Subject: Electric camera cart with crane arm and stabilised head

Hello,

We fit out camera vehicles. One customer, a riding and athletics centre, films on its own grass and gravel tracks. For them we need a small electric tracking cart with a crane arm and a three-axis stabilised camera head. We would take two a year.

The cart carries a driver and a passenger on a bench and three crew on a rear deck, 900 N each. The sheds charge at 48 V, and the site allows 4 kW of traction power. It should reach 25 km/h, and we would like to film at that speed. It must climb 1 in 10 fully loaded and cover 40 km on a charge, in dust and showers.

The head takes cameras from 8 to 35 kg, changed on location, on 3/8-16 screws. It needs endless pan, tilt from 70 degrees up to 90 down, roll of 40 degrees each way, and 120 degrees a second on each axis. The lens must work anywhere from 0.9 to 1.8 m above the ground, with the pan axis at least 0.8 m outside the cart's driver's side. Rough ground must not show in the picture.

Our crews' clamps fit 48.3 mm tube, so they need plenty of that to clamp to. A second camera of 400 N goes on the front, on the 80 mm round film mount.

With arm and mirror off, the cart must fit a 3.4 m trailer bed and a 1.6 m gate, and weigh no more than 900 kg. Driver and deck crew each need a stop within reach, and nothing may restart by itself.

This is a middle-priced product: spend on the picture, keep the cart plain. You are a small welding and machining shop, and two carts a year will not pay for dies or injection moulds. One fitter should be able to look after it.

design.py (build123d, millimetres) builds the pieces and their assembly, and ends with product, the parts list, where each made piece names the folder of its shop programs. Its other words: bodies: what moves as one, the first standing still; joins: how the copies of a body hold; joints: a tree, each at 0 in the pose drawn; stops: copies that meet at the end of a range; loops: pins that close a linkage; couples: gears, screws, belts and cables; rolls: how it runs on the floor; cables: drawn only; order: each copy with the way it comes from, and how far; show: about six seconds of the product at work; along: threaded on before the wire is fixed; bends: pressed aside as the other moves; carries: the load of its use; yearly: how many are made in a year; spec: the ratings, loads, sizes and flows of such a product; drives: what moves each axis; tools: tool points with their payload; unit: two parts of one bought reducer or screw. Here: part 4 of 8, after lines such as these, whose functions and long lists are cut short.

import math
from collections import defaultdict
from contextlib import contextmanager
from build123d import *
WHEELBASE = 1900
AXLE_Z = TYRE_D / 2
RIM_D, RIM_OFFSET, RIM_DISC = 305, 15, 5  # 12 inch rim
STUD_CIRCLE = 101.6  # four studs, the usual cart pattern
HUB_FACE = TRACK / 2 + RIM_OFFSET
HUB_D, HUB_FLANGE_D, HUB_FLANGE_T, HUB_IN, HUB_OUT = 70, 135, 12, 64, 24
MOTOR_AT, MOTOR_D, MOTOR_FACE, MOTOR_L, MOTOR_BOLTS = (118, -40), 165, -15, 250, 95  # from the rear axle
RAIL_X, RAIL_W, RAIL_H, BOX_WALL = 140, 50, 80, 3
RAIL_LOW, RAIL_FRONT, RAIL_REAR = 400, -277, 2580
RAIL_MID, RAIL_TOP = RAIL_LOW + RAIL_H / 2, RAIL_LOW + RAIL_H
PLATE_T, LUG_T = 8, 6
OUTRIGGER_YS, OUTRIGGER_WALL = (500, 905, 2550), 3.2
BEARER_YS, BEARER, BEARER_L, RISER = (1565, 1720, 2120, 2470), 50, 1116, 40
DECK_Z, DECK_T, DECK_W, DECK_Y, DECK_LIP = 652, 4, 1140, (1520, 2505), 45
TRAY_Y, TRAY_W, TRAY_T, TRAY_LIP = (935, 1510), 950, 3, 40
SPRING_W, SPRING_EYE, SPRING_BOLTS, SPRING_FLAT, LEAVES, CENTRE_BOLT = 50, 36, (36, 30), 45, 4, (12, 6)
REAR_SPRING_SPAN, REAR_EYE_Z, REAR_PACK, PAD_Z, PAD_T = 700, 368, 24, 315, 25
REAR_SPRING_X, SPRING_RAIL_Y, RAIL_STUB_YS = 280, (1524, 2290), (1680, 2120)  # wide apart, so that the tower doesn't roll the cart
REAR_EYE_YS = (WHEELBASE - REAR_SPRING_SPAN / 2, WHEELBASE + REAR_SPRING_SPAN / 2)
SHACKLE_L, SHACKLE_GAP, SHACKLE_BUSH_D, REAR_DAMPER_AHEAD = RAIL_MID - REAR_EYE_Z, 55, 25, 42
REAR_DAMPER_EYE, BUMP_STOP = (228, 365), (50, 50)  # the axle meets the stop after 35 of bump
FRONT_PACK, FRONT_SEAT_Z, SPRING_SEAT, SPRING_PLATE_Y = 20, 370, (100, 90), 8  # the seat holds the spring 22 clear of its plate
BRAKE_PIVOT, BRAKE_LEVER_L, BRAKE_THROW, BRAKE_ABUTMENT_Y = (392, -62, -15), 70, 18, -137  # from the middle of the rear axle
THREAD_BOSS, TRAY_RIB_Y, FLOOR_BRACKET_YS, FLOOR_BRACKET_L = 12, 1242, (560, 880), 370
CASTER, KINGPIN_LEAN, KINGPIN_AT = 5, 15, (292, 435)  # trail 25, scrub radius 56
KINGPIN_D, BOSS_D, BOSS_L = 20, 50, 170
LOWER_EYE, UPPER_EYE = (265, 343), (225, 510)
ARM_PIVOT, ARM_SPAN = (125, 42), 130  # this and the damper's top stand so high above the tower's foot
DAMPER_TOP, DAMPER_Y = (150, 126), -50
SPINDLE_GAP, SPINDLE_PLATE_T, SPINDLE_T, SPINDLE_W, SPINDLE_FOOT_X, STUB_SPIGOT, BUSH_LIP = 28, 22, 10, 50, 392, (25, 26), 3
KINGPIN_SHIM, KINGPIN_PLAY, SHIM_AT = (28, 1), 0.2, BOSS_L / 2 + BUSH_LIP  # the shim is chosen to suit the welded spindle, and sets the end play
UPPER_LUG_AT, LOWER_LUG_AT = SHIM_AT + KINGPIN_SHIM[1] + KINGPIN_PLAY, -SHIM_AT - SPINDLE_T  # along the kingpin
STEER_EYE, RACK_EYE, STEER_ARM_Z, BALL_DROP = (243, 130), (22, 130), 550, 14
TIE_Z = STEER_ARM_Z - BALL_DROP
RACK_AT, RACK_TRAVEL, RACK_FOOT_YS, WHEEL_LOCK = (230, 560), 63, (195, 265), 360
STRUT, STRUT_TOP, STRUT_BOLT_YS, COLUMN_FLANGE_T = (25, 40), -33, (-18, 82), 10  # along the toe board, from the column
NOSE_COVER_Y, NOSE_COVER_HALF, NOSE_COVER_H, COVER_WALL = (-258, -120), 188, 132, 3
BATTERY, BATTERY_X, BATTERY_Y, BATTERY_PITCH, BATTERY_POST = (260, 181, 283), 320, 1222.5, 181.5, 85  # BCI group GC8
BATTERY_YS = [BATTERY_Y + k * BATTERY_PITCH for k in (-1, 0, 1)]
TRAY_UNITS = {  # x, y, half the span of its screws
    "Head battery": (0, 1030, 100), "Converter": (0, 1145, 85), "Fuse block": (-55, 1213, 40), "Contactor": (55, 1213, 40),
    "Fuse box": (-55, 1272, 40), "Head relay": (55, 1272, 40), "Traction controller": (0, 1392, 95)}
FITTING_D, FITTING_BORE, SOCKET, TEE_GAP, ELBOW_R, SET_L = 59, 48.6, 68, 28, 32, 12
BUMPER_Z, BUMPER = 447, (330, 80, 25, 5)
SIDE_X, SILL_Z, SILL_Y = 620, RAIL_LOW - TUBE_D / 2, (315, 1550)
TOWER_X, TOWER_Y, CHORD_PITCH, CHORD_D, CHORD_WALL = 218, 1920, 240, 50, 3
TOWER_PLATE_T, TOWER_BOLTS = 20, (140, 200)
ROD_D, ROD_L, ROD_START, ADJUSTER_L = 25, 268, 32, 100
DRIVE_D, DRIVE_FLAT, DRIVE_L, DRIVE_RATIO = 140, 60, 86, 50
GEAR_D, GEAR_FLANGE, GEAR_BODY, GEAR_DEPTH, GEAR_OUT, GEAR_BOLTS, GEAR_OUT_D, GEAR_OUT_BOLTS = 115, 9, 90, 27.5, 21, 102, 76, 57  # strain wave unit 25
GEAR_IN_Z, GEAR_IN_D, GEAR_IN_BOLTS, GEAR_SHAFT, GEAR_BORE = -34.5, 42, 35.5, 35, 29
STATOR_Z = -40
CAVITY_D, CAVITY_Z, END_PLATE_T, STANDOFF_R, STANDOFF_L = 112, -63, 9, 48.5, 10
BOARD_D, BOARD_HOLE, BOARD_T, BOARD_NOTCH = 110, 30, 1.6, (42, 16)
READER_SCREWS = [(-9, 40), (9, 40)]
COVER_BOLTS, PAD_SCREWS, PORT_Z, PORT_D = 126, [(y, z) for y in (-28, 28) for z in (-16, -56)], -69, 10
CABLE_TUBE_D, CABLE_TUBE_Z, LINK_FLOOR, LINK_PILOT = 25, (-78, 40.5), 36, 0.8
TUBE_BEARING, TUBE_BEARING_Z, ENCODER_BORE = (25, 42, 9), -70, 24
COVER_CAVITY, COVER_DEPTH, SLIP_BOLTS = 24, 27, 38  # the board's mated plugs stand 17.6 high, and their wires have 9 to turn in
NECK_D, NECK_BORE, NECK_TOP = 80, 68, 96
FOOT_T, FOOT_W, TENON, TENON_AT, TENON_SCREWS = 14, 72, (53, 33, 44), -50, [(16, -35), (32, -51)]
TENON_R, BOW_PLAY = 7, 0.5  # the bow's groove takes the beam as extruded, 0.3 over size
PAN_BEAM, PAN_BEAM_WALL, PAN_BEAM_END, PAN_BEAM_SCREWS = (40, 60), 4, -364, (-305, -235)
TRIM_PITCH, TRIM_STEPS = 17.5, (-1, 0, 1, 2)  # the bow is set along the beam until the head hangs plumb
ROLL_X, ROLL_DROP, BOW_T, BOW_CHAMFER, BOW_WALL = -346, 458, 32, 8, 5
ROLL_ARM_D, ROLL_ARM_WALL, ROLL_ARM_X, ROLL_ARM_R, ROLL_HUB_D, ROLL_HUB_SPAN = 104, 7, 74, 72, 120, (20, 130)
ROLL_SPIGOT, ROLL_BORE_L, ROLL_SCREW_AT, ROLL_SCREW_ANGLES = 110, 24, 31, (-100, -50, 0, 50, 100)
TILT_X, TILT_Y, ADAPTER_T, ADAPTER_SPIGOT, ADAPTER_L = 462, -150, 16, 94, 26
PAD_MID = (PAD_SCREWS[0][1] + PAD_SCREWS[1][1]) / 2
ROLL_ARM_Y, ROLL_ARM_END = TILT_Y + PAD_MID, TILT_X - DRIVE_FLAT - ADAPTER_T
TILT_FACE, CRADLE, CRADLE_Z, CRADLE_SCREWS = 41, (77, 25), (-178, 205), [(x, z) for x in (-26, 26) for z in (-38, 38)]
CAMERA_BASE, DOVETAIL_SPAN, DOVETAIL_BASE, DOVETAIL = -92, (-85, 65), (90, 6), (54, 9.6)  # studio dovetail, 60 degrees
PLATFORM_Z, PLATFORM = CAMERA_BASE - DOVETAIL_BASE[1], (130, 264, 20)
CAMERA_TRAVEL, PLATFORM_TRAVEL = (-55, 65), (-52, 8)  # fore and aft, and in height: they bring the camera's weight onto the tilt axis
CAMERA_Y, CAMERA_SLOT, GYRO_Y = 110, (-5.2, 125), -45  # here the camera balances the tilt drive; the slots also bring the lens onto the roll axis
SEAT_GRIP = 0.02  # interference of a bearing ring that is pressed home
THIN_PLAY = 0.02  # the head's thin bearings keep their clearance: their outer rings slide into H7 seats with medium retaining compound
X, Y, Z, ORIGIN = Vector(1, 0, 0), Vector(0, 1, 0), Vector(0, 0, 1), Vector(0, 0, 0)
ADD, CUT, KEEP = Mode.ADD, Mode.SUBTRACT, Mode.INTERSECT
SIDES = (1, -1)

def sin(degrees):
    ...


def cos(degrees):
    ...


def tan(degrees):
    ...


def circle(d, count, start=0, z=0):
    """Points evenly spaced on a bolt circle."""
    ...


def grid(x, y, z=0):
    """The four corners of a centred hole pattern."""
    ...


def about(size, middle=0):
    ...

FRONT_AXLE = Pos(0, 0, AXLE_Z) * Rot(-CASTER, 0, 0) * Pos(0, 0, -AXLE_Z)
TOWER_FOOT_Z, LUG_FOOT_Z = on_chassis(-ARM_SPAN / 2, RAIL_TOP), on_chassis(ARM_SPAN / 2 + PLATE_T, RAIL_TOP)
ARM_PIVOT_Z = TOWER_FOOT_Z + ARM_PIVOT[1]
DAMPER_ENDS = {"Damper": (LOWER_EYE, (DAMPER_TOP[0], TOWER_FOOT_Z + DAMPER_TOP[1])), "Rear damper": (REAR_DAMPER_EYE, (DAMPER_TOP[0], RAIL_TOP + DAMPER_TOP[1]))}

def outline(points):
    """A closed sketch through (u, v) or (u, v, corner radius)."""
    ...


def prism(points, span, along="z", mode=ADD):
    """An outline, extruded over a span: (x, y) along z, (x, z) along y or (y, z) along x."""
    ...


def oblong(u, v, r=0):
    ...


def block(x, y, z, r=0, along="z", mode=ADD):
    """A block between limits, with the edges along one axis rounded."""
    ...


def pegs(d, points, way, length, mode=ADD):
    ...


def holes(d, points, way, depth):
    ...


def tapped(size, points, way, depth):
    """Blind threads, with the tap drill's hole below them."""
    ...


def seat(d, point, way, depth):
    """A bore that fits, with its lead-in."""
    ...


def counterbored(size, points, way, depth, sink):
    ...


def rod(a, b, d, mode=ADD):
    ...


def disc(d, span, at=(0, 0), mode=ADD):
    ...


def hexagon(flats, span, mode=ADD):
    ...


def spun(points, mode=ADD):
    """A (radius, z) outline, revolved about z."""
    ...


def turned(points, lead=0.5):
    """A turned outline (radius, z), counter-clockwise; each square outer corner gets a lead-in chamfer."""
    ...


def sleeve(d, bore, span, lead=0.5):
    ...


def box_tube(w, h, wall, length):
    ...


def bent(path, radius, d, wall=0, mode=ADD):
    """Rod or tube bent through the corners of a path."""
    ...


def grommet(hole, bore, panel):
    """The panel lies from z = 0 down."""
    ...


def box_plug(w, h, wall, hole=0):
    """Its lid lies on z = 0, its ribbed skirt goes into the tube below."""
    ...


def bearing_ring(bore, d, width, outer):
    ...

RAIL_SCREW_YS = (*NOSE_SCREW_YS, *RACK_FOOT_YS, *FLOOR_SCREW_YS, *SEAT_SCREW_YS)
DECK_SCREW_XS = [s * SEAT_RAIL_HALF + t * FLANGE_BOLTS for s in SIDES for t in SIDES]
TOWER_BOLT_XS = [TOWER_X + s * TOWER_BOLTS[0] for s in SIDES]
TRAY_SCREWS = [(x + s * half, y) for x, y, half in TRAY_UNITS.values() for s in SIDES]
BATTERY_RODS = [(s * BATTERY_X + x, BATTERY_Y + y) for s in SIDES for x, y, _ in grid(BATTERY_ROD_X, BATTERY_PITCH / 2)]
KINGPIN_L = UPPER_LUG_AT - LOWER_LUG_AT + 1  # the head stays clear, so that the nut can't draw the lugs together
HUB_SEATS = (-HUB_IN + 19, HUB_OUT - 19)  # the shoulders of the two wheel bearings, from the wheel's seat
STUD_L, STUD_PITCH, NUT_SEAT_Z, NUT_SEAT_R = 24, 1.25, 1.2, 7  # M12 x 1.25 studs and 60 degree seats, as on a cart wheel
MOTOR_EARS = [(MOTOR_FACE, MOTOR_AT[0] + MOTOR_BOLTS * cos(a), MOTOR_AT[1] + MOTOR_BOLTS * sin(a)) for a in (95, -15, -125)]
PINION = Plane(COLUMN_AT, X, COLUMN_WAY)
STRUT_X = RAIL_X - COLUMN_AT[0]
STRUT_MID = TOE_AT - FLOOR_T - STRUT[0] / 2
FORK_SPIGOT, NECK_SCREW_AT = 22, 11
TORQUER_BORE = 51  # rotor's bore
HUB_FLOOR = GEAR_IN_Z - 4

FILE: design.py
def make_rotor_hub():
    seat, end, bore = TORQUER_BORE / 2 - 0.02, CAVITY_Z - 7, (TUBE_BEARING[1] + THIN_PLAY) / 2
    with BuildPart() as hub:
        turned([(bore, end), (25 + SEAT_GRIP / 2, end), (25 + SEAT_GRIP / 2, CAVITY_Z), (seat, CAVITY_Z), (seat, STATOR_Z + 2), (28, STATOR_Z + 2), (28, GEAR_IN_Z + 4), (GEAR_IN_D / 2 + 0.01, GEAR_IN_Z + 4),
                (GEAR_IN_D / 2 + 0.01, GEAR_IN_Z), (GEAR_BORE / 2, GEAR_IN_Z), (GEAR_BORE / 2, HUB_FLOOR), (bore, HUB_FLOOR)], 0.3)
        holes(3.3, circle(GEAR_IN_BOLTS, 6, z=GEAR_IN_Z), -Z, 4)
    return hub.part


def make_rotor_bearing_inner():
    return bearing_ring(50, 65, 7, False)


def make_rotor_bearing_outer():
    return bearing_ring(50, 65, 7, True)


END_PLATE_BORE = 65 + THIN_PLAY


def make_end_plate():
    with BuildPart() as plate:
        disc(CAVITY_D - 0.1, (-END_PLATE_T, 0))
        for s in SIDES:
            prism([(s * x, s * y, 3) for x, y in ((31.2, 19), (35.2, 5), (35.2, -5), (31.2, -19), (64, -19), (64, 19))], (-END_PLATE_T, 0), mode=CUT)  # ways for the leads
        seat(END_PLATE_BORE, ORIGIN, -Z, 7)
        disc(60, (-END_PLATE_T, 0), mode=CUT)
        holes(4.5, circle(2 * STANDOFF_R, 4, 45), -Z, END_PLATE_T)
        holes(3, READER_SCREWS, -Z, END_PLATE_T)
    return plate.part


def make_standoff():
    with BuildPart() as post:
        hexagon(7, (0, STANDOFF_L))
        disc(4, (-15, 0))
        holes(4, [Z * STANDOFF_L], -Z, 7)
    return post.part


ENCODER_Z = (CAVITY_Z - END_PLATE_T - 5, CAVITY_Z - END_PLATE_T)


def make_encoder_ring():  # reads the output through the cable tube
    with BuildPart() as ring:
        sleeve(44, ENCODER_BORE + 0.01, ENCODER_Z, 0.3)
    return ring.part


def make_encoder_reader():
    with BuildPart() as reader:
        block(about(28), (22.3, 45), ENCODER_Z, 2)
        holes(3.4, [(*p, ENCODER_Z[0]) for p in READER_SCREWS], Z, 5)
    return reader.part


def make_cable_tube():
    """Drawn to the link by a nut, and centred beside the encoder ring by a bearing; it comes out to the rear with both."""
    (low, top), r, bore, ring = CABLE_TUBE_Z, CABLE_TUBE_D / 2, CABLE_TUBE_D / 2 - 2.5, ENCODER_BORE / 2 - 0.01
    shoulder, seat = TUBE_BEARING_Z + TUBE_BEARING[2], r + 0.006  # k5
    with BuildPart() as tube:
        turned([(bore, low), (ring, low), (ring, ENCODER_Z[1]), (seat, ENCODER_Z[1]), (seat, shoulder), (14, shoulder), (14, GEAR_OUT + 2), (r, GEAR_OUT + 2), (r, top), (bore, top)], 0.3)
    return tube.part

def make_tube_nut():
    with BuildPart() as nut:
        hexagon(30, (0, 4))
        disc(CABLE_TUBE_D, (0, 4), mode=CUT)
    return nut.part


def make_tube_bearing_inner():
    return bearing_ring(*TUBE_BEARING, False)


def make_tube_bearing_outer():
    return bearing_ring(*TUBE_BEARING, True)


def make_driver_board():
    with BuildPart() as board:
        disc(BOARD_D, (0, BOARD_T))
        disc(BOARD_HOLE, (0, BOARD_T), mode=CUT)
        for s in SIDES:
            block(about(30, s * (BOARD_NOTCH[0] + 15)), about(BOARD_NOTCH[1]), (0, BOARD_T), 2, mode=CUT)
        holes(4.3, circle(2 * STANDOFF_R, 4, 45), Z, BOARD_T)
    return board.part


def output_link(outside, inside):
    """A turned link, centred on the reducer's output, with a skirt over the reducer's flange."""
    bore, pilot, rim = CABLE_TUBE_D / 2 + 0.02, GEAR_OUT_D / 2 + 0.02, GEAR_OUT - LINK_PILOT
    turned([(bore, GEAR_OUT + 2), (20, GEAR_OUT + 2), (20, GEAR_OUT), (pilot, GEAR_OUT), (pilot, rim), (46.5, rim), (46.5, 14.5), (58, 14.5), (58, 1), *outside, *inside, (bore, LINK_FLOOR)])
    holes(4.5, circle(GEAR_OUT_BOLTS, 12, z=GEAR_OUT), Z, LINK_FLOOR - GEAR_OUT)


NECK_PORT_Z, CABLE_PORT_D = 60, 20


HEAD_CONNECTOR = "keyed circular connector M20, 2 x 30 A, 6 x 2 A and one video way"
PLUG_L = 50


def make_head_socket():
    with BuildPart() as socket:
        spun([(0, -8), (10, -8), (10, 0), (13, 0), (13, 3), (10, 3), (10, 14), (0, 14)])
    return socket.part


def make_head_plug():
    with BuildPart() as plug:
        spun([(10, 4), (13, 4), (13, 22), (11, 22), (11, PLUG_L - 8), (9, PLUG_L), (0, PLUG_L), (0, 14), (10, 14)])
    return plug.part


def make_pan_neck():
    with BuildPart() as neck:
        output_link([(67, 1), (67, 14), (NECK_D / 2, 46), (NECK_D / 2, NECK_TOP)], [(NECK_BORE / 2, NECK_TOP), (NECK_BORE / 2, LINK_FLOOR)])
        for x, y, z in circle(NECK_D, 4, 45, NECK_TOP - NECK_SCREW_AT):
            holes(6.6, [(x, y, z)], (-x, -y, 0), 8)
        holes(CABLE_PORT_D, [(0, NECK_D / 2, NECK_PORT_Z)], -Y, 10)
    return neck.part


def radial(angles, r, along):
    """Points round the x axis, from +y toward +z."""
    return [Vector(along, r * cos(a), r * sin(a)) for a in angles]


def make_roll_flange():
    r, start = ROLL_SPIGOT / 2 - 0.03, ROLL_HUB_SPAN[0]
    with BuildPart() as flange:
        output_link([(65, 1), (65, start), (r, start), (r, 42)], [(49, 42), (49, LINK_FLOOR)])
        for _, y, z in radial(ROLL_SCREW_ANGLES, r, 0):
            tapped(6, [(z, -y, ROLL_SCREW_AT)], (-z, y, 0), 13)
    return flange.part


def make_tilt_flange():
    with BuildPart() as flange:
        output_link([(DRIVE_FLAT - 0.4, 1), (DRIVE_FLAT - 0.4, 28), (54, TILT_FACE)], [(34, TILT_FACE), (34, LINK_FLOOR)])
        tapped(6, [(*p, TILT_FACE) for p in CRADLE_SCREWS], -Z, 13)
    return flange.part


def drive_cover(rows):
    """A cap on the housing's rear face: rows of (depth, diameter), trimmed to the housing's flats."""
    depth = rows[-1][0]
    spun([(0, 0), (DRIVE_D / 2, 0), *[(d / 2, -z, 3) for z, d in rows], (0, -depth)])
    block(about(2 * DRIVE_FLAT), about(DRIVE_D + 2), (-depth, 0), mode=KEEP)
    disc(CAVITY_D, (-COVER_CAVITY, 0), mode=CUT)
    holes(4.5, circle(COVER_BOLTS, 4, 45), -Z, depth)
    holes(8, circle(COVER_BOLTS, 4, 45, -8), -Z, depth)


def make_pan_cover():
    with BuildPart() as cover:
        drive_cover([(COVER_DEPTH - 7, DRIVE_D), (COVER_DEPTH, DRIVE_D - 10)])
        pegs(9, circle(SLIP_BOLTS, 3, 90, -COVER_CAVITY - 1), Z, 8)
        holes(25.6, [ORIGIN], -Z, COVER_DEPTH)
        holes(2.2, circle(SLIP_BOLTS, 3, 90), -Z, COVER_DEPTH)
    return cover.part


def make_roll_cover():
    with BuildPart() as cover:
        drive_cover([(18, DRIVE_D), (58, DRIVE_D - 50)])
        spun([(0, -15), (CAVITY_D / 2, -15), (CAVITY_D / 2, -26), (40, -54), (0, -54)], CUT)
    return cover.part


def make_tilt_cover():
    with BuildPart() as cover:
        drive_cover([(COVER_DEPTH - 9, DRIVE_D), (COVER_DEPTH, DRIVE_D - 16)])
        block((-58, 36), about(46), (-COVER_DEPTH - 6, -COVER_CAVITY - 1), 22)  # room for the leads to turn
        block((-54, 32), about(38), (-COVER_DEPTH - 2, -COVER_CAVITY), 18, mode=CUT)
        disc(22, (-COVER_DEPTH - 9, -COVER_DEPTH - 5), (12, 0))
    return cover.part


def make_slip_ring():
    face = -DRIVE_L - COVER_DEPTH
    with BuildPart() as body:
        disc(25, (face, CABLE_TUBE_Z[0] - 1))
        disc(46, (face - 3, face))
        disc(12.1, (face + 6, CABLE_TUBE_Z[0]), mode=CUT)
        holes(3.2, circle(SLIP_BOLTS, 3, 90, face), -Z, 3)
    return body.part


def make_slip_ring_rotor():
    with BuildPart() as rotor:
        disc(12, (-DRIVE_L - COVER_DEPTH + 6.2, CABLE_TUBE_Z[0] + 8))
    return rotor.part


def make_rubber_bush():  # one turns the slip ring's rotor and pulls off with the cover, one guards the gyro's lead
    with BuildPart() as bush:
        sleeve(CABLE_PORT_D + 0.4, 11.6, (0, 8), 0.8)
    return bush.part


def pad_cover(depth, rows):
    """A hollow cover on the housing's spare flat: x runs out from the flat."""
    shape = lambda w: [Plane.YZ.offset(x - w * (x > 0)) * outline(oblong(about(wide - 2 * w), (z[0] + w, z[1] - w), 9 - w)) for x, wide, z in rows]
    loft(shape(0), ruled=True)
    loft(shape(COVER_WALL), ruled=True, mode=CUT)
    screws = [(0, *p) for p in (PAD_SCREWS[0], PAD_SCREWS[3])]
    pegs(16, screws, X, depth - 1)
    holes(6.6, screws, X, depth)
    holes(12.6, [(6, y, z) for _, y, z in screws], X, depth)


def make_junction_box():
    with BuildPart() as box:
        pad_cover(54, [(0, 84, (-DRIVE_L - 52, 0)), (30, 84, (-DRIVE_L - 52, 0)), (54, 76, (-DRIVE_L - 26, -3))])
    return box.part


def make_socket_cover():
    with BuildPart() as box:
        pad_cover(26, [(0, 76, (-DRIVE_L, -4)), (26, 73, (-DRIVE_L + 3, -6))])
        holes(12, [(0, 0, PORT_Z)], X, 26)
    return box.part


def make_cover_grommet():
    return grommet(12, 8, COVER_WALL)


# ---------------------------------------------------------------- head arms and cradle


def make_arm_foot():
    """x runs out from the housing's flat, z along the drive; the tenon goes into the pan beam or the bow."""
    with BuildPart() as foot:
        block((0, FOOT_T), about(FOOT_W), (-DRIVE_L, 0), 5, "x")
        block((FOOT_T, FOOT_T + TENON[2]), about(TENON[1] - 0.1), about(TENON[0] - 0.1, TENON_AT), TENON_R, "x")
        counterbored(6, [(FOOT_T, *p) for p in PAD_SCREWS], -X, FOOT_T, 7)
        holes(PORT_D, [(0, 0, PORT_Z)], X, FOOT_T + TENON[2])
        holes(6, [(FOOT_T + x, -TENON[1] / 2, z) for x, z in TENON_SCREWS], Y, TENON[1])
    return foot.part


BEAM_START = DRIVE_FLAT + FOOT_T
BEAM_PORT = 140


def make_pan_beam():
    """z runs from the foot to the rear, y up."""
    trims = [(-PAN_BEAM[0] / 2, 12, -x - k * TRIM_PITCH - BEAM_START) for x in PAN_BEAM_SCREWS for k in TRIM_STEPS]
    with BuildPart() as beam:
        box_tube(*PAN_BEAM, PAN_BEAM_WALL, -PAN_BEAM_END - BEAM_START)
        block(about(TENON[1]), about(TENON[0]), (0, TENON[2] + 1), TENON_R - 0.5, mode=CUT)  # milled to fit the foot's tenon
        holes(6.6, [(-PAN_BEAM[0] / 2, z - TENON_AT, x) for x, z in TENON_SCREWS] + trims, X, PAN_BEAM[0])
        holes(CABLE_PORT_D, [(0, -PAN_BEAM[1] / 2, BEAM_PORT - BEAM_START)], Y, PAN_BEAM_WALL)
    return beam.part


def make_beam_grommet():
    return grommet(CABLE_PORT_D, 15, PAN_BEAM_WALL)


def make_pan_beam_plug():
    return box_plug(*PAN_BEAM, PAN_BEAM_WALL, 16)


# The bow, seen from the side: x from the pan axis, y up from the roll axis
BOW_FOOT, BOW_BEAM = DRIVE_FLAT + FOOT_T, ROLL_DROP + TENON_AT
BOW_BACK = [(-336, 356), (-420, 226), (ROLL_X - DRIVE_L - 8, BOW_FOOT)]
BOW_FRONT = [(ROLL_X, BOW_FOOT), (ROLL_X - 3, 160), (-306, 298), (-206, BOW_BEAM - 40)]
BOW_TOP = BOW_BEAM + 48
BOW_TENON_SCREWS = [(ROLL_X + z, BOW_FOOT + x) for x, z in TENON_SCREWS]
BOW_SCREWS = [(x, BOW_BEAM + 12) for x in PAN_BEAM_SCREWS] + [(-322, 322), (-376, 200)]
BOW_PORT_Y = 270
BOW_ROOM = [(-424, BOW_FOOT + TENON[2] + 4, 8), (-360, BOW_FOOT + TENON[2] + 4, 8), (-358, 190, 150), (-335, 272, 150), (-268, 352, 8), (-326, 352, 12), (-385, 272, 200), (-414, 200, 200)]


def bow_outline():
    with BuildSketch(mode=Mode.PRIVATE) as sketch:
        with BuildLine():
            Polyline(BOW_FRONT[-1], (BOW_FRONT[-1][0], BOW_TOP), (BOW_BACK[0][0], BOW_TOP), BOW_BACK[0])
            ThreePointArc(*BOW_BACK)
            Polyline(BOW_BACK[-1], *BOW_FRONT[:2])
            ThreePointArc(*BOW_FRONT[1:])
        make_face()
        fillet(sketch.vertices().sort_by_distance(BOW_BACK[0])[0], 30)
        fillet(sketch.vertices().sort_by_distance(BOW_FRONT[1])[0], 200)
    return sketch.sketch


def bow_half(near):
    """The parting face lies on z = 0. The near half is counterbored, the far one tapped."""
    side = bow_outline()
    with BuildPart() as half:
        prism(side, (0, BOW_T))
        chamfer(half.faces().sort_by(Axis.Z)[-1].edges(), BOW_CHAMFER)
        prism(BOW_ROOM, (0, BOW_T - BOW_WALL - 3), mode=CUT)
        pegs(18, BOW_SCREWS[2:], Z, BOW_T - BOW_WALL)
        block((BOW_BACK[0][0] - 20, 0), about(PAN_BEAM[1] + BOW_PLAY, BOW_BEAM), (0, PAN_BEAM[0] / 2), mode=CUT)
        block(about(TENON[0], ROLL_X + TENON_AT), (BOW_FOOT - 20, BOW_FOOT + TENON[2] + 16), (0, TENON[1] / 2 - 0.05), 7, mode=CUT)
        block((-430, -370), about(14, BOW_PORT_Y), (0, 7), mode=CUT)
        counterbored(6, [(*p, BOW_T) for p in BOW_TENON_SCREWS + BOW_SCREWS * near], -Z, BOW_T, 7)
        if not near:
            holes(6, BOW_SCREWS, Z, BOW_T)
            mirror(about=Plane.XY, mode=Mode.REPLACE)
    return half.part


def make_near_bow_half():
    return bow_half(True)


def make_far_bow_half():
    return bow_half(False)


ROLL_ARM_PATH = [(ROLL_ARM_X, 0, 0), (ROLL_ARM_X, ROLL_ARM_Y, 0), (ROLL_ARM_END, ROLL_ARM_Y, 0)]
ADAPTER_ANGLES, ADAPTER_SCREW_AT = (0, 90, 180, 270), 14


def roll_arm_body(wall, hub_from, tube_to):
    """The domed hub on the roll axis and the elbow that leaves it, moved in by wall."""
    r, end = ROLL_HUB_D / 2 - wall, ROLL_HUB_SPAN[1] - wall
    with BuildPart(mode=Mode.PRIVATE) as body:
        revolve(outline([(0, 0), (end + 1, 0), (end - 1.5, r, 22 - wall), (0, r)]), Axis.X)
        bent([Vector(ROLL_ARM_PATH[0]) - Y * 5, ROLL_ARM_PATH[1], (tube_to, ROLL_ARM_Y, 0)], ROLL_ARM_R, ROLL_ARM_D - 2 * wall)
        fillet(body.edges().filter_by(GeomType.BSPLINE), 8)
        split(bisect_by=Plane.YZ.offset(hub_from))
    return body.part


def make_roll_arm():
    start = ROLL_HUB_SPAN[0]
    with BuildPart() as arm:
        add(roll_arm_body(0, start, ROLL_ARM_END))
        add(roll_arm_body(ROLL_ARM_WALL, start - 1, ROLL_ARM_END + 1), mode=CUT)
        holes(ROLL_SPIGOT, [X * start], X, ROLL_BORE_L)
        holes(ADAPTER_SPIGOT, [ROLL_ARM_PATH[2]], -X, ADAPTER_L + 2)
        for p in radial(ROLL_SCREW_ANGLES, ROLL_HUB_D / 2, ROLL_SCREW_AT):
            holes(6.6, [p], (0, -p.Y, -p.Z), ROLL_ARM_WALL)
        for p in radial(ADAPTER_ANGLES, ROLL_ARM_D / 2, ROLL_ARM_END - ADAPTER_SCREW_AT):
            holes(6.6, [p + Y * ROLL_ARM_Y], (0, -p.Y, -p.Z), ROLL_ARM_WALL)
    return arm.part


ADAPTER_HOLES = [(z - PAD_MID, y) for y, z in PAD_SCREWS]


def make_tilt_adapter():
    """z runs from the tilt housing's flat into the roll arm, x along the tilt axis."""
    r, top = ADAPTER_SPIGOT / 2 - 0.03, ADAPTER_T + ADAPTER_L
    with BuildPart() as adapter:
        turned([(10, 0), (ROLL_ARM_D / 2 + 2, 0), (ROLL_ARM_D / 2 + 2, ADAPTER_T), (r, ADAPTER_T), (r, top), (r - 6.5, top), (r - 6.5, 8), (10, 8)], 0.8)
        holes(6.6, ADAPTER_HOLES, Z, 8)
        holes(PORT_D, [(PORT_Z - PAD_MID, 0)], Z, 8)
        for x, y, z in circle(2 * r, 4, z=ADAPTER_T + ADAPTER_SCREW_AT):
            holes(6, [(x, y, z)], (-x, -y, 0), 8)
    return adapter.part


PLATFORM_SCREWS = [(s * 24, PLATFORM_Z - PLATFORM[2] / 2) for s in SIDES]
BAR_SCREW_Y = 85


def make_cradle_bar():
    """On the tilt flange: x along the lens, y up, z toward the camera."""
    w, t = CRADLE
    with BuildPart() as bar:
        block(about(w), CRADLE_Z, (0, t), 6)
        block(about(w - 16), (56, CRADLE_Z[1] - 10), (6, t), 9, mode=CUT)
        counterbored(6, [(*p, t) for p in CRADLE_SCREWS], -Z, t, 10)
        for x, y in PLATFORM_SCREWS:  # the platform's height is set in these slots
            low, high = (y + shift for shift in PLATFORM_TRAVEL)
            block(about(8.2, x), (low - 4, high + 4), (0, t), 4, mode=CUT)
            block(about(15, x), (low - 7.5, high + 7.5), (0, 9), 7.4, mode=CUT)
        holes(6, [(0, BAR_SCREW_Y)], Z, 6)
        holes(6, [(0, CRADLE_Z[1], t / 2)], -Y, 10)
        holes(CABLE_PORT_D, [ORIGIN], Z, t)
    return bar.part


CRADLE_IN = TILT_Y + TILT_FACE + CRADLE[1]
CAMERA_SCREWS, GYRO_SCREWS = [(s * 35, CAMERA_Y) for s in SIDES], [(s * 26, GYRO_Y) for s in SIDES]


def make_camera_platform():
    w, reach, t = PLATFORM
    end = CRADLE_IN + reach
    with BuildPart() as plate:
        prism([(-CRADLE[0] / 2, CRADLE_IN), (CRADLE[0] / 2, CRADLE_IN), (w / 2, CRADLE_IN + 50, 20), (w / 2, end, 14), (-w / 2, end, 14), (-w / 2, CRADLE_IN + 50, 20)], (-t, 0))
        for x, _ in CAMERA_SCREWS:  # slots for the 3/8-16 camera screws, to balance sideways
            block(about(10.4, x), CAMERA_SLOT, (-t, 0), 5.1, mode=CUT)
        tapped(8, [(x, CRADLE_IN, -t / 2) for x, _ in PLATFORM_SCREWS], Y, 18)
        tapped(4, [(*p, -t) for p in GYRO_SCREWS], Z, 10)
    return plate.part


def make_gyro():
    with BuildPart() as gyro:
        block(about(64), about(44), (-4, 0), 4)
        block(about(40), about(44), (-34, 0), 4)
        disc(12, (-46, -34))
        holes(4.5, [(x, 0) for x, _ in GYRO_SCREWS], -Z, 4)
    return gyro.part


def make_camera_screw():
    with BuildPart() as screw:
        spun([(0, -32), (4, -32), (4.7625, -31), (4.7625, 0), (10, 0), (10, 6), (0, 6)])
        hexagon(6, (2, 6), CUT)
    return screw.part


# The camera package: the origin is on the tilt axis, in the middle of the body
RECORDER_SCREWS = [(-120, s * 36, 92) for s in SIDES]
CAMERA_RODS = [(120, s * 52, -80) for s in SIDES]  # 19 mm studio rods, 104 apart
CAMERA_FEET = [(x, 0, PLATFORM_Z) for x, _ in CAMERA_SCREWS]
SLIDE_LOCK = Vector(-10, 65, CAMERA_BASE + 5)  # a lever on the side away from the cradle clamps the dovetail


def dovetail(play):
    top, high = DOVETAIL[0] / 2 + play, DOVETAIL[1] + play
    root = top - DOVETAIL[1] * tan(30)
    return [(-root, CAMERA_BASE), (root, CAMERA_BASE), (root + high * tan(30), CAMERA_BASE + high), (-root - high * tan(30), CAMERA_BASE + high)]


def make_dovetail_plate():
    with BuildPart() as plate:
        block(DOVETAIL_SPAN, about(DOVETAIL_BASE[0]), (PLATFORM_Z, CAMERA_BASE))
        prism(dovetail(0), DOVETAIL_SPAN, "x")
        holes(9.525, CAMERA_FEET, Z, DOVETAIL_BASE[1] + DOVETAIL[1])
    return plate.part


def make_camera():
    with BuildPart() as body:
        block((-190, 95), about(150), (-66, 92), 14, "x")
        block((-150, 120), about(130), (CAMERA_BASE, -66), 6)  # bridge plate
        prism([(-54, 92), (-30, 92), (-30, 180), (14, 180), (14, 92), (38, 92), (38, 208, 10), (-54, 208, 10)], about(30), "y")  # handle
        pegs(12, [(-90, 0, 212)], X, 200)
        block((40, 92), (-72, -20), (92, 146), 8)  # viewfinder bracket
        pegs(22, [(x, -75, 35) for x in (-150, -120, 70)], -Y, 8)
        block((-200, -150), about(100), (-108, -80), 8, "y")  # rear rod bridge
        block((-160, -140), about(60), (-90, -60))
        prism(dovetail(0.08), (-150, 120), "x", CUT)
        holes(6, [SLIDE_LOCK], -Y, 44)
        holes(54, [X * 95], -X, 12)  # the lens mount, 54 across, locked by its threaded ring
        holes(6, RECORDER_SCREWS, -Z, 12)
        holes(19, CAMERA_RODS, -X, 90)
    return body.part


def make_lens():
    steps = [(84, 27), (95, 27), (95, 40), (112, 40), (112, 54), (140, 54), (140, 58), (152, 58), (152, 54), (186, 54), (186, 60), (202, 60), (202, 56), (258, 56)]
    with BuildPart() as lens:
        revolve(outline([(84, 0), (258, 0), *steps[::-1]]), Axis.X)
        for x in (146, 194):  # focus and iris motors
            block(about(22, x), (-84, -44), (30, 104), 10, "x")
    return lens.part


def make_matte_box():
    rows = lambda w: [Plane.YZ.offset(x) * outline(oblong(about(wide - w), about(high - w, 10), 10)) for x, wide, high in ((252 + w, 140, 136), (274, 146, 142), (318, 190, 160))]
    with BuildPart() as hood:
        loft(rows(0), ruled=True)
        loft(rows(6), ruled=True, mode=CUT)
        rod(X * 240, X * 258, 124)  # clamp ring
        rod(X * 240, X * 259, 112.08, CUT)
    return hood.part


def make_camera_rods():
    with BuildPart() as rods:
        pegs(19, [Vector(p) - X * 80 for p in CAMERA_RODS], X, 276)
        block((120, 136), about(130), (-96, -68), 8, "x")
    return rods.part


def make_recorder():
    with BuildPart() as recorder:
        block((-196, -60), about(130), (92, 172), 6, "y")
        block((-196, -60), (-83, -75), (58, 172), 3, "y")
        block((-190, -66), (-80, -60), (92, 172))
        disc(14, (172, 192), (-145, -40))
        counterbored(6, [Vector(p) + Z * 80 for p in RECORDER_SCREWS], -Z, 80, 70)
    return recorder.part


# ---------------------------------------------------------------- where the pieces go, in the order in which they are fitted

PLACES, BODIES, JOINS, ORDER = defaultdict(list), defaultdict(list), [], []
HERE = {"frame": Location(), "body": "chassis", "steps": ORDER}


def at(point=ORIGIN, z=Z, x=None):
    return Plane(Vector(point), x_dir=x, z_dir=z).location


def spot(frame, point):
    return (frame * Pos(Vector(point))).position


def heading(frame, way):
    return spot(frame, way) - frame.position


def numbers(vector):
    return [round(v, 4) + 0 for v in Vector(vector)]


@contextmanager
def within(frame=Location(), body=None):
    """What follows is placed in this frame, and moves with this body."""
    before = dict(HERE)
    HERE.update(frame=before["frame"] * frame, body=body or before["body"])
    yield HERE["frame"]
    HERE.update(before)


def place(name, where=Location(), body=None, **joins):
    PLACES[name].append(HERE["frame"] * where)
    copy = f"{name}-{len(PLACES[name])}"
    BODIES[body or HERE["body"]].append(copy)
    for kind, others in joins.items():
        JOINS.extend([copy, other, kind] for other in ([others] if isinstance(others, str) else others))
    return copy


def step(copies, way=Z, travel=30):
    motion = {"from": numbers(heading(HERE["frame"], way).normalized()), "travel": round(travel)} if HERE["steps"] else {}
    HERE["steps"].append({"put": list(copies), **motion})
    return copies


def fit(name, where=Location(), way=Z, travel=30, body=None, **joins):
    return step([place(name, where, body, **joins)], way, travel)[0]


def fit_all(name, places, way=Z, travel=30, **joins):
    return step([place(name, where, **joins) for where in places], way, travel)


@contextmanager
def group(name, way, travel):
    """What follows is built aside, and then goes in as one."""
    outer, HERE["steps"] = HERE["steps"], []
    yield
    outer.append({"group": name, "steps": HERE["steps"]})
    HERE["steps"] = outer
    step(["@" + name], way, travel)


def screws(name, points, way):
    """Screws whose heads bear at these points and look along way."""
    return fit_all(name, [at(p, way) for p in points], way, float(name.split("x")[-1]) + 4)


def screws_on_washers(name, points, way):
    fit_all("Washer M6", [at(p, way) for p in points], way, 10)
    screws(name, [Vector(p) + way * 1.6 for p in points], way)


def nuts(size, points, way, travel=22):
    return fit_all(f"Lock nut M{size}", [at(p, way) for p in points], way, travel)


def bolted(name, points, way, grip):
    screws(name, points, way)
    return nuts(int(name.split(" M")[1].split("x")[0]), [Vector(p) - way * grip for p in points], -way, float(name.split("x")[-1]) - grip + 6)


def unit(parts, where, way, travel, **joins):
    """The parts of one bought unit, each with the body that carries it; the first takes the joins."""
    return step([place(name, where, body, **(joins if k == 0 else {})) for k, (name, body) in enumerate(parts)], way, travel)


HAND = {1: "left", -1: "right"}


def upright_plate(s, x, y, z, t):
    """A plate across the cart, its x outward, with the middle of its thickness at y."""
    return at((s * x, y + s * t / 2, z), Y * -s, X * s)


def weld_chassis():
    rails = fit_all("Chassis rail", [at((s * RAIL_X, RAIL_FRONT, RAIL_MID), Y, -X) for s in SIDES])
    fit_all("Outrigger", [at((TEE_GAP - SIDE_X, y, SILL_Z), X) for y in OUTRIGGER_YS], -Z, weld=rails)
    fit("Nose plate", at((0, RAIL_FRONT, BUMPER_Z), -Y, X), -Y, weld=rails)
    plate = fit("Spring plate", Pos(0, SPRING_PLATE_Y, RAIL_LOW - PLATE_T), -Z, weld=rails)
    fit("Spring seat", FRONT_AXLE * at(Z * FRONT_SEAT_Z, Z, Y), -Z, weld=plate)
    fit("Cross member", at((RAIL_W / 2 - RAIL_X, SPRING_PLATE_Y, RAIL_LOW + RISER / 2), X, Y), Z, RAIL_H + 10, weld=[*rails, plate])
    tray = fit("Battery tray", Pos(0, 0, RAIL_LOW), -Z, weld=rails)
    fit("Tray rib", upright_plate(1, 0, TRAY_RIB_Y, RAIL_LOW - TRAY_T, LUG_T), -Z, 45, weld=tray)
    fit_all("Battery frame", [Pos(s * BATTERY_X, BATTERY_Y, RAIL_LOW) for s in SIDES], weld=tray)
    risers = []
    for s, rail in zip(SIDES, rails):
        fit_all("Thread boss", [Pos(s * RAIL_X, y, RAIL_TOP) for y in RAIL_SCREW_YS], weld=rail)
        fit("Thread boss", at((s * RAIL_X, WHEELBASE, RAIL_LOW), -Z), -Z, weld=rail)
        fit_all("Floor bracket", [upright_plate(s, RAIL_X + RAIL_W / 2, y, RAIL_TOP, LUG_T) for y in FLOOR_BRACKET_YS], X * s, weld=rail)
        stubs = fit_all("Rail stub", [at((s * (RAIL_X + RAIL_W / 2), y, RAIL_MID), X * s, Y) for y in RAIL_STUB_YS], X * s, weld=rail)
        spring_rail = fit("Spring rail", at((s * REAR_SPRING_X, SPRING_RAIL_Y[0], RAIL_MID), Y, -X), X * s, weld=stubs)
        sides = (s * REAR_SPRING_X + RAIL_W / 2, s * REAR_SPRING_X - RAIL_W / 2 - LUG_T)
        fit_all("Spring hanger", [at((x, REAR_EYE_YS[0], REAR_EYE_Z), X, Y) for x in sides], -Z, 70, weld=spring_rail)
        tower_y = (ARM_SPAN + PLATE_T) / 2
        fit_all("Damper tower", [FRONT_AXLE * upright_plate(s, RAIL_X, -tower_y, TOWER_FOOT_Z, PLATE_T), upright_plate(s, RAIL_X, WHEELBASE - REAR_DAMPER_AHEAD - tower_y, RAIL_TOP, PLATE_T)], weld=rail)
        fit("Arm lug", FRONT_AXLE * upright_plate(s, RAIL_X, tower_y, LUG_FOOT_Z, PLATE_T), weld=rail)
        risers.append(fit_all("Deck riser", [Pos(s * RAIL_X, y, RAIL_TOP) for y in BEARER_YS], weld=rail))
    fit("Column strut", PINION.location * at((STRUT_X, STRUT_TOP, STRUT_MID), Y, Z), weld=rails[0])
    for y, pair in zip(BEARER_YS, zip(*risers)):
        bearer = fit("Deck bearer", at((-BEARER_L / 2, y, DECK_Z - DECK_T - BEARER / 2), X, Y), weld=pair)
        fit_all("Thread boss", [Pos(x, y, DECK_Z - DECK_T) for x in DECK_SCREW_XS], weld=bearer)
        if abs(y - TOWER_Y) == TOWER_BOLTS[1]:
            fit_all("Bearer sleeve", [Pos(x, y, DECK_Z - DECK_T - BEARER) for x in TOWER_BOLT_XS], Z, BEARER + 5, weld=bearer)
    for k, (s, rail) in enumerate(zip(SIDES, rails), 1):  # after painting
        fit("Rail plug", at((s * RAIL_X, RAIL_REAR, RAIL_MID), Y, X), Y, 20, press=rail)
        for y, out in zip(SPRING_RAIL_Y, (-Y, Y)):
            fit("Rail plug", at((s * REAR_SPRING_X, y, RAIL_MID), out, X), out, 15, press=f"Spring rail-{k}")
        fit("Shackle bush", at((s * REAR_SPRING_X, REAR_EYE_YS[1], RAIL_MID), X), X * s, SHACKLE_GAP + 5, press=f"Spring rail-{k}")
        fit("Bump stop", at((s * RAIL_X, WHEELBASE, RAIL_LOW), -Z), -Z)
        fit("Cap screw M6x16", at((s * RAIL_X, WHEELBASE, RAIL_LOW - 6), -Z), -Z, BUMP_STOP[1] + 14)


def wheel_seat(s, y):
    return at((s * HUB_FACE, y, AXLE_Z), X * s, Y * s)


def kingpin_frame(s):
    return at((s * KINGPIN_AT[0], 0, KINGPIN_AT[1]), (-s * sin(KINGPIN_LEAN), 0, cos(KINGPIN_LEAN)), (s * cos(KINGPIN_LEAN), 0, sin(KINGPIN_LEAN)))


def fit_damper(name, s, y, way, travel):
    low, top = (Vector(s * x, y + DAMPER_Y, z) for x, z in DAMPER_ENDS[name])
    fit(name, at(low, top - low, Y.cross(top - low)), way, travel)
    screws("Bolt M12x55", [top + Y * 15], Y)
    nuts(12, [top - Y * (15 + PLATE_T)], -Y, 18)
    return low - Y * 15


def fit_carrier(s):
    out, pin, cheek_y = X * s, kingpin_frame(s), BOSS_D / 2 + LUG_T
    fit("Upper arm", at((s * ARM_PIVOT[0], 0, ARM_PIVOT_Z), Z, out), Z, 60)
    bolted("Bolt M12x160", [(s * ARM_PIVOT[0], -ARM_SPAN / 2 - PLATE_T, ARM_PIVOT_Z)], -Y, ARM_SPAN + 2 * PLATE_T)
    with group(HAND[s] + " carrier", out, 60):
        boss = fit("Kingpin boss", pin * Pos(0, 0, -BOSS_L / 2))
        for t in SIDES:
            fit("Carrier cheek", upright_plate(s, 0, t * (cheek_y - LUG_T / 2), 0, LUG_T), Y * t, weld=boss)
        with within(pin):
            for way in (-Z, Z):
                fit("Kingpin bush", at(way * (BOSS_L / 2), way), way, press=boss)
    bolted("Bolt M12x110", [fit_damper("Damper", s, 0, out, 60)], -Y, cheek_y + 15 - DAMPER_Y)
    bolted("Bolt M12x80", [(s * UPPER_EYE[0], -cheek_y, UPPER_EYE[1])], -Y, 2 * cheek_y)
    with within(pin):
        fit("Kingpin shim", Pos(0, 0, SHIM_AT), Z, 10)


def fit_knuckle(s):
    out, pin = X * s, kingpin_frame(s)
    with group(HAND[s] + " knuckle", heading(pin, X), 80):
        plate = fit("Spindle plate", upright_plate(s, 0, 0, 0, SPINDLE_W))
        with within(pin):
            fit("Spindle lug", Pos(0, 0, LOWER_LUG_AT), -X, weld=plate)
            fit("Upper lug", Pos(0, 0, UPPER_LUG_AT), -X, weld=plate)
        fit("Steering arm", at(Z * (STEER_ARM_Z + SPINDLE_T * (s < 0)), Z * s, out), Z, weld=plate)
        fit("Stub axle", wheel_seat(s, 0), out, weld=plate)
    with within(pin):
        fit("Kingpin", Pos(0, 0, LOWER_LUG_AT + SPINDLE_T), Z, KINGPIN_L + 50)
        nuts(16, [Z * LOWER_LUG_AT], -Z, 28)


def fit_front_axle():
    with within(FRONT_AXLE * at(Z * FRONT_SEAT_Z, -Z, Y)):
        fit("Front spring")
        fit("Spring clamp", Pos(0, 0, FRONT_PACK))
        screws("Bolt M10x45", grid(*SPRING_BOLTS, FRONT_PACK + PLATE_T), Z)
    for s in SIDES:
        knuckle, wheel = HAND[s] + " knuckle", HAND[s] + " front wheel"
        with within(FRONT_AXLE):
            fit_carrier(s)
            with within(body=knuckle):
                fit_knuckle(s)
        with within(wheel_seat(s, 0), knuckle):
            with group(HAND[s] + " hub", Z, 120), within(body=wheel):
                hub = fit("Front hub")
                fit_all("Wheel stud", [at(p, -Z) for p in circle(STUD_CIRCLE, 4, 45, -HUB_FLANGE_T)], -Z, 40, press=hub)
                rings = [("Wheel bearing outer", wheel), ("Wheel bearing inner", knuckle)]
                unit(rings, Pos(0, 0, HUB_SEATS[1]), Z, 25, press=hub)
                fit("Hub spacer", way=-Z, travel=80, body=knuckle)
                unit(rings, Pos(0, 0, HUB_SEATS[0] - 15), -Z, 25, press=hub)
            fit("Hub washer", Pos(0, 0, HUB_SEATS[1] + 15))
            nuts(16, [Z * (HUB_SEATS[1] + 21)], Z, 30)


def fit_rod_end(point, out, pin, holder):
    """A rod end with its jam nut; its eye lies at point, and its rod ends ROD_START short of it."""
    with group(f"rod end {len(PLACES['Rod end']) + 1}", out, 28):
        unit([("Rod end", None), ("Rod end ball", holder)], at(point, out, pin), out, 0)
        fit("Jam nut M12", at(Vector(point) - out * ROD_START, out), -out, 32)


def fit_steering_gear():
    step([place("Rack housing"), place("Rack bar", body="rack"), place("Pinion", PINION.location, "steering wheel")], Z - Y, 170)
    screws("Bolt M6x16", [(s * RAIL_X, y, RAIL_TOP + 8) for s in SIDES for y in RACK_FOOT_YS], Z)
    for s in SIDES:
        rod_body, ends = HAND[s] + " tie rod", ((RACK_EYE[0], -s, "rack"), (STEER_EYE[0], s, HAND[s] + " knuckle"))
        with within(FRONT_AXLE * Pos(0, RACK_EYE[1], TIE_Z)):
            with group(rod_body, -Z, 16), within(body=rod_body):
                fit("Tie rod", at(X * (s * (RACK_EYE[0] + ROD_START)), X * s))
                for x, out, holder in ends:
                    fit_rod_end(X * (s * x), X * out, Y * out, holder)
            for x, _, holder in ends:
                with within(Pos(s * x, 0, 0), holder):
                    fit("Ball spacer", Pos(0, 0, 8), -Y, 30)
                    screws("Bolt M12x55", [Z * (BALL_DROP + SPINDLE_T)], Z)
                    fit("Ball spacer", at(Z * -8, -Z), -Z, 26)
                    nuts(12, [Z * -BALL_DROP], -Z, 18)


MOTOR_AXIS = Vector(0, WHEELBASE + MOTOR_AT[0], AXLE_Z + MOTOR_AT[1])

def brake_pivot(s):
    return Vector(s * BRAKE_PIVOT[0], WHEELBASE + BRAKE_PIVOT[1], AXLE_Z + BRAKE_PIVOT[2])


def fit_rear_axle():
    with group("rear axle", -Z, 160):
        shafts = [place(HAND[s].capitalize() + " half shaft", wheel_seat(s, WHEELBASE), HAND[s] + " rear wheel") for s in SIDES]
        levers = [place("Brake lever", at(brake_pivot(s), Z, X * -s), HAND[s] + " brake") for s in SIDES]
        step([place("Transaxle", Pos(0, WHEELBASE, AXLE_Z)), *shafts, *levers, place("Input shaft", at(MOTOR_AXIS, X), "armature")])
        step([place("Traction motor", Pos(MOTOR_AXIS)), place("Traction armature", at(MOTOR_AXIS, X), "armature")], X, 40)
        screws("Cap screw M8x25", [Vector(p) + (12, WHEELBASE, AXLE_Z) for p in MOTOR_EARS], X)
        for s in SIDES:
            with within(Pos(s * REAR_SPRING_X, WHEELBASE, PAD_Z)):
                fit("Rear spring")
                fit("Spring clamp", Pos(0, 0, REAR_PACK))
                screws("Bolt M10x55", grid(*SPRING_BOLTS, REAR_PACK + PLATE_T), Z)
    for s in SIDES:
        front, rear = (Vector(s * REAR_SPRING_X, y, REAR_EYE_Z) for y in REAR_EYE_YS)
        bolted("Bolt M12x80", [front + X * (s * (RAIL_W / 2 + LUG_T))], X * s, RAIL_W + 2 * LUG_T)
        for out in (X, -X):
            fit("Washer M12", at(rear + out * (SPRING_W / 2), out), out, 10)
            fit("Shackle plate", at(rear + out * (SHACKLE_GAP / 2), out, Z.cross(out)), out, 20)
        bolted("Bolt M12x90", [rear + (s * (SHACKLE_GAP / 2 + LUG_T), 0, z) for z in (0, SHACKLE_L)], X * s, SHACKLE_GAP + 2 * LUG_T)
        screws("Bolt M12x55", [fit_damper("Rear damper", s, WHEELBASE - REAR_DAMPER_AHEAD, Z, 300)], -Y)


def fit_wheels():
    for y, axle in ((0, " front wheel"), (WHEELBASE, " rear wheel")):
        for s in SIDES:
            with within(wheel_seat(s, y), HAND[s] + axle):
                step([place("Rim"), place("Tyre", Pos(0, 0, -RIM_OFFSET))], Z, 220)
                fit_all("Wheel nut", [Pos(p) for p in circle(STUD_CIRCLE, 4, 45, NUT_SEAT_Z)], Z, 26)


def fit_supply():
    top = RAIL_LOW + BATTERY[2]
    for name, (x, y, half) in TRAY_UNITS.items():
        fit(name, Pos(x, y, RAIL_LOW), Z, 100)
    bolted("Cap screw M6x16", [(*p, RAIL_LOW + 4) for p in TRAY_SCREWS], Z, 4 + TRAY_T)
    screws("Stud M6x310", [(*p, top + LUG_T + 10) for p in BATTERY_RODS], Z)
    nuts(6, [(*p, RAIL_LOW - TRAY_T) for p in BATTERY_RODS], -Z)


def fit_batteries():  # into the finished seat box, the way that they are changed
    top = RAIL_LOW + BATTERY[2]
    fit_all("Battery", [Pos(s * BATTERY_X, y, RAIL_LOW) for s in SIDES for y in BATTERY_YS], Z, 330)
    fit_all("Battery strap", [Pos(s * BATTERY_X, BATTERY_Y + t * BATTERY_PITCH / 2, top) for s in SIDES for t in SIDES])
    nuts(6, [(*p, top + LUG_T) for p in BATTERY_RODS], Z)
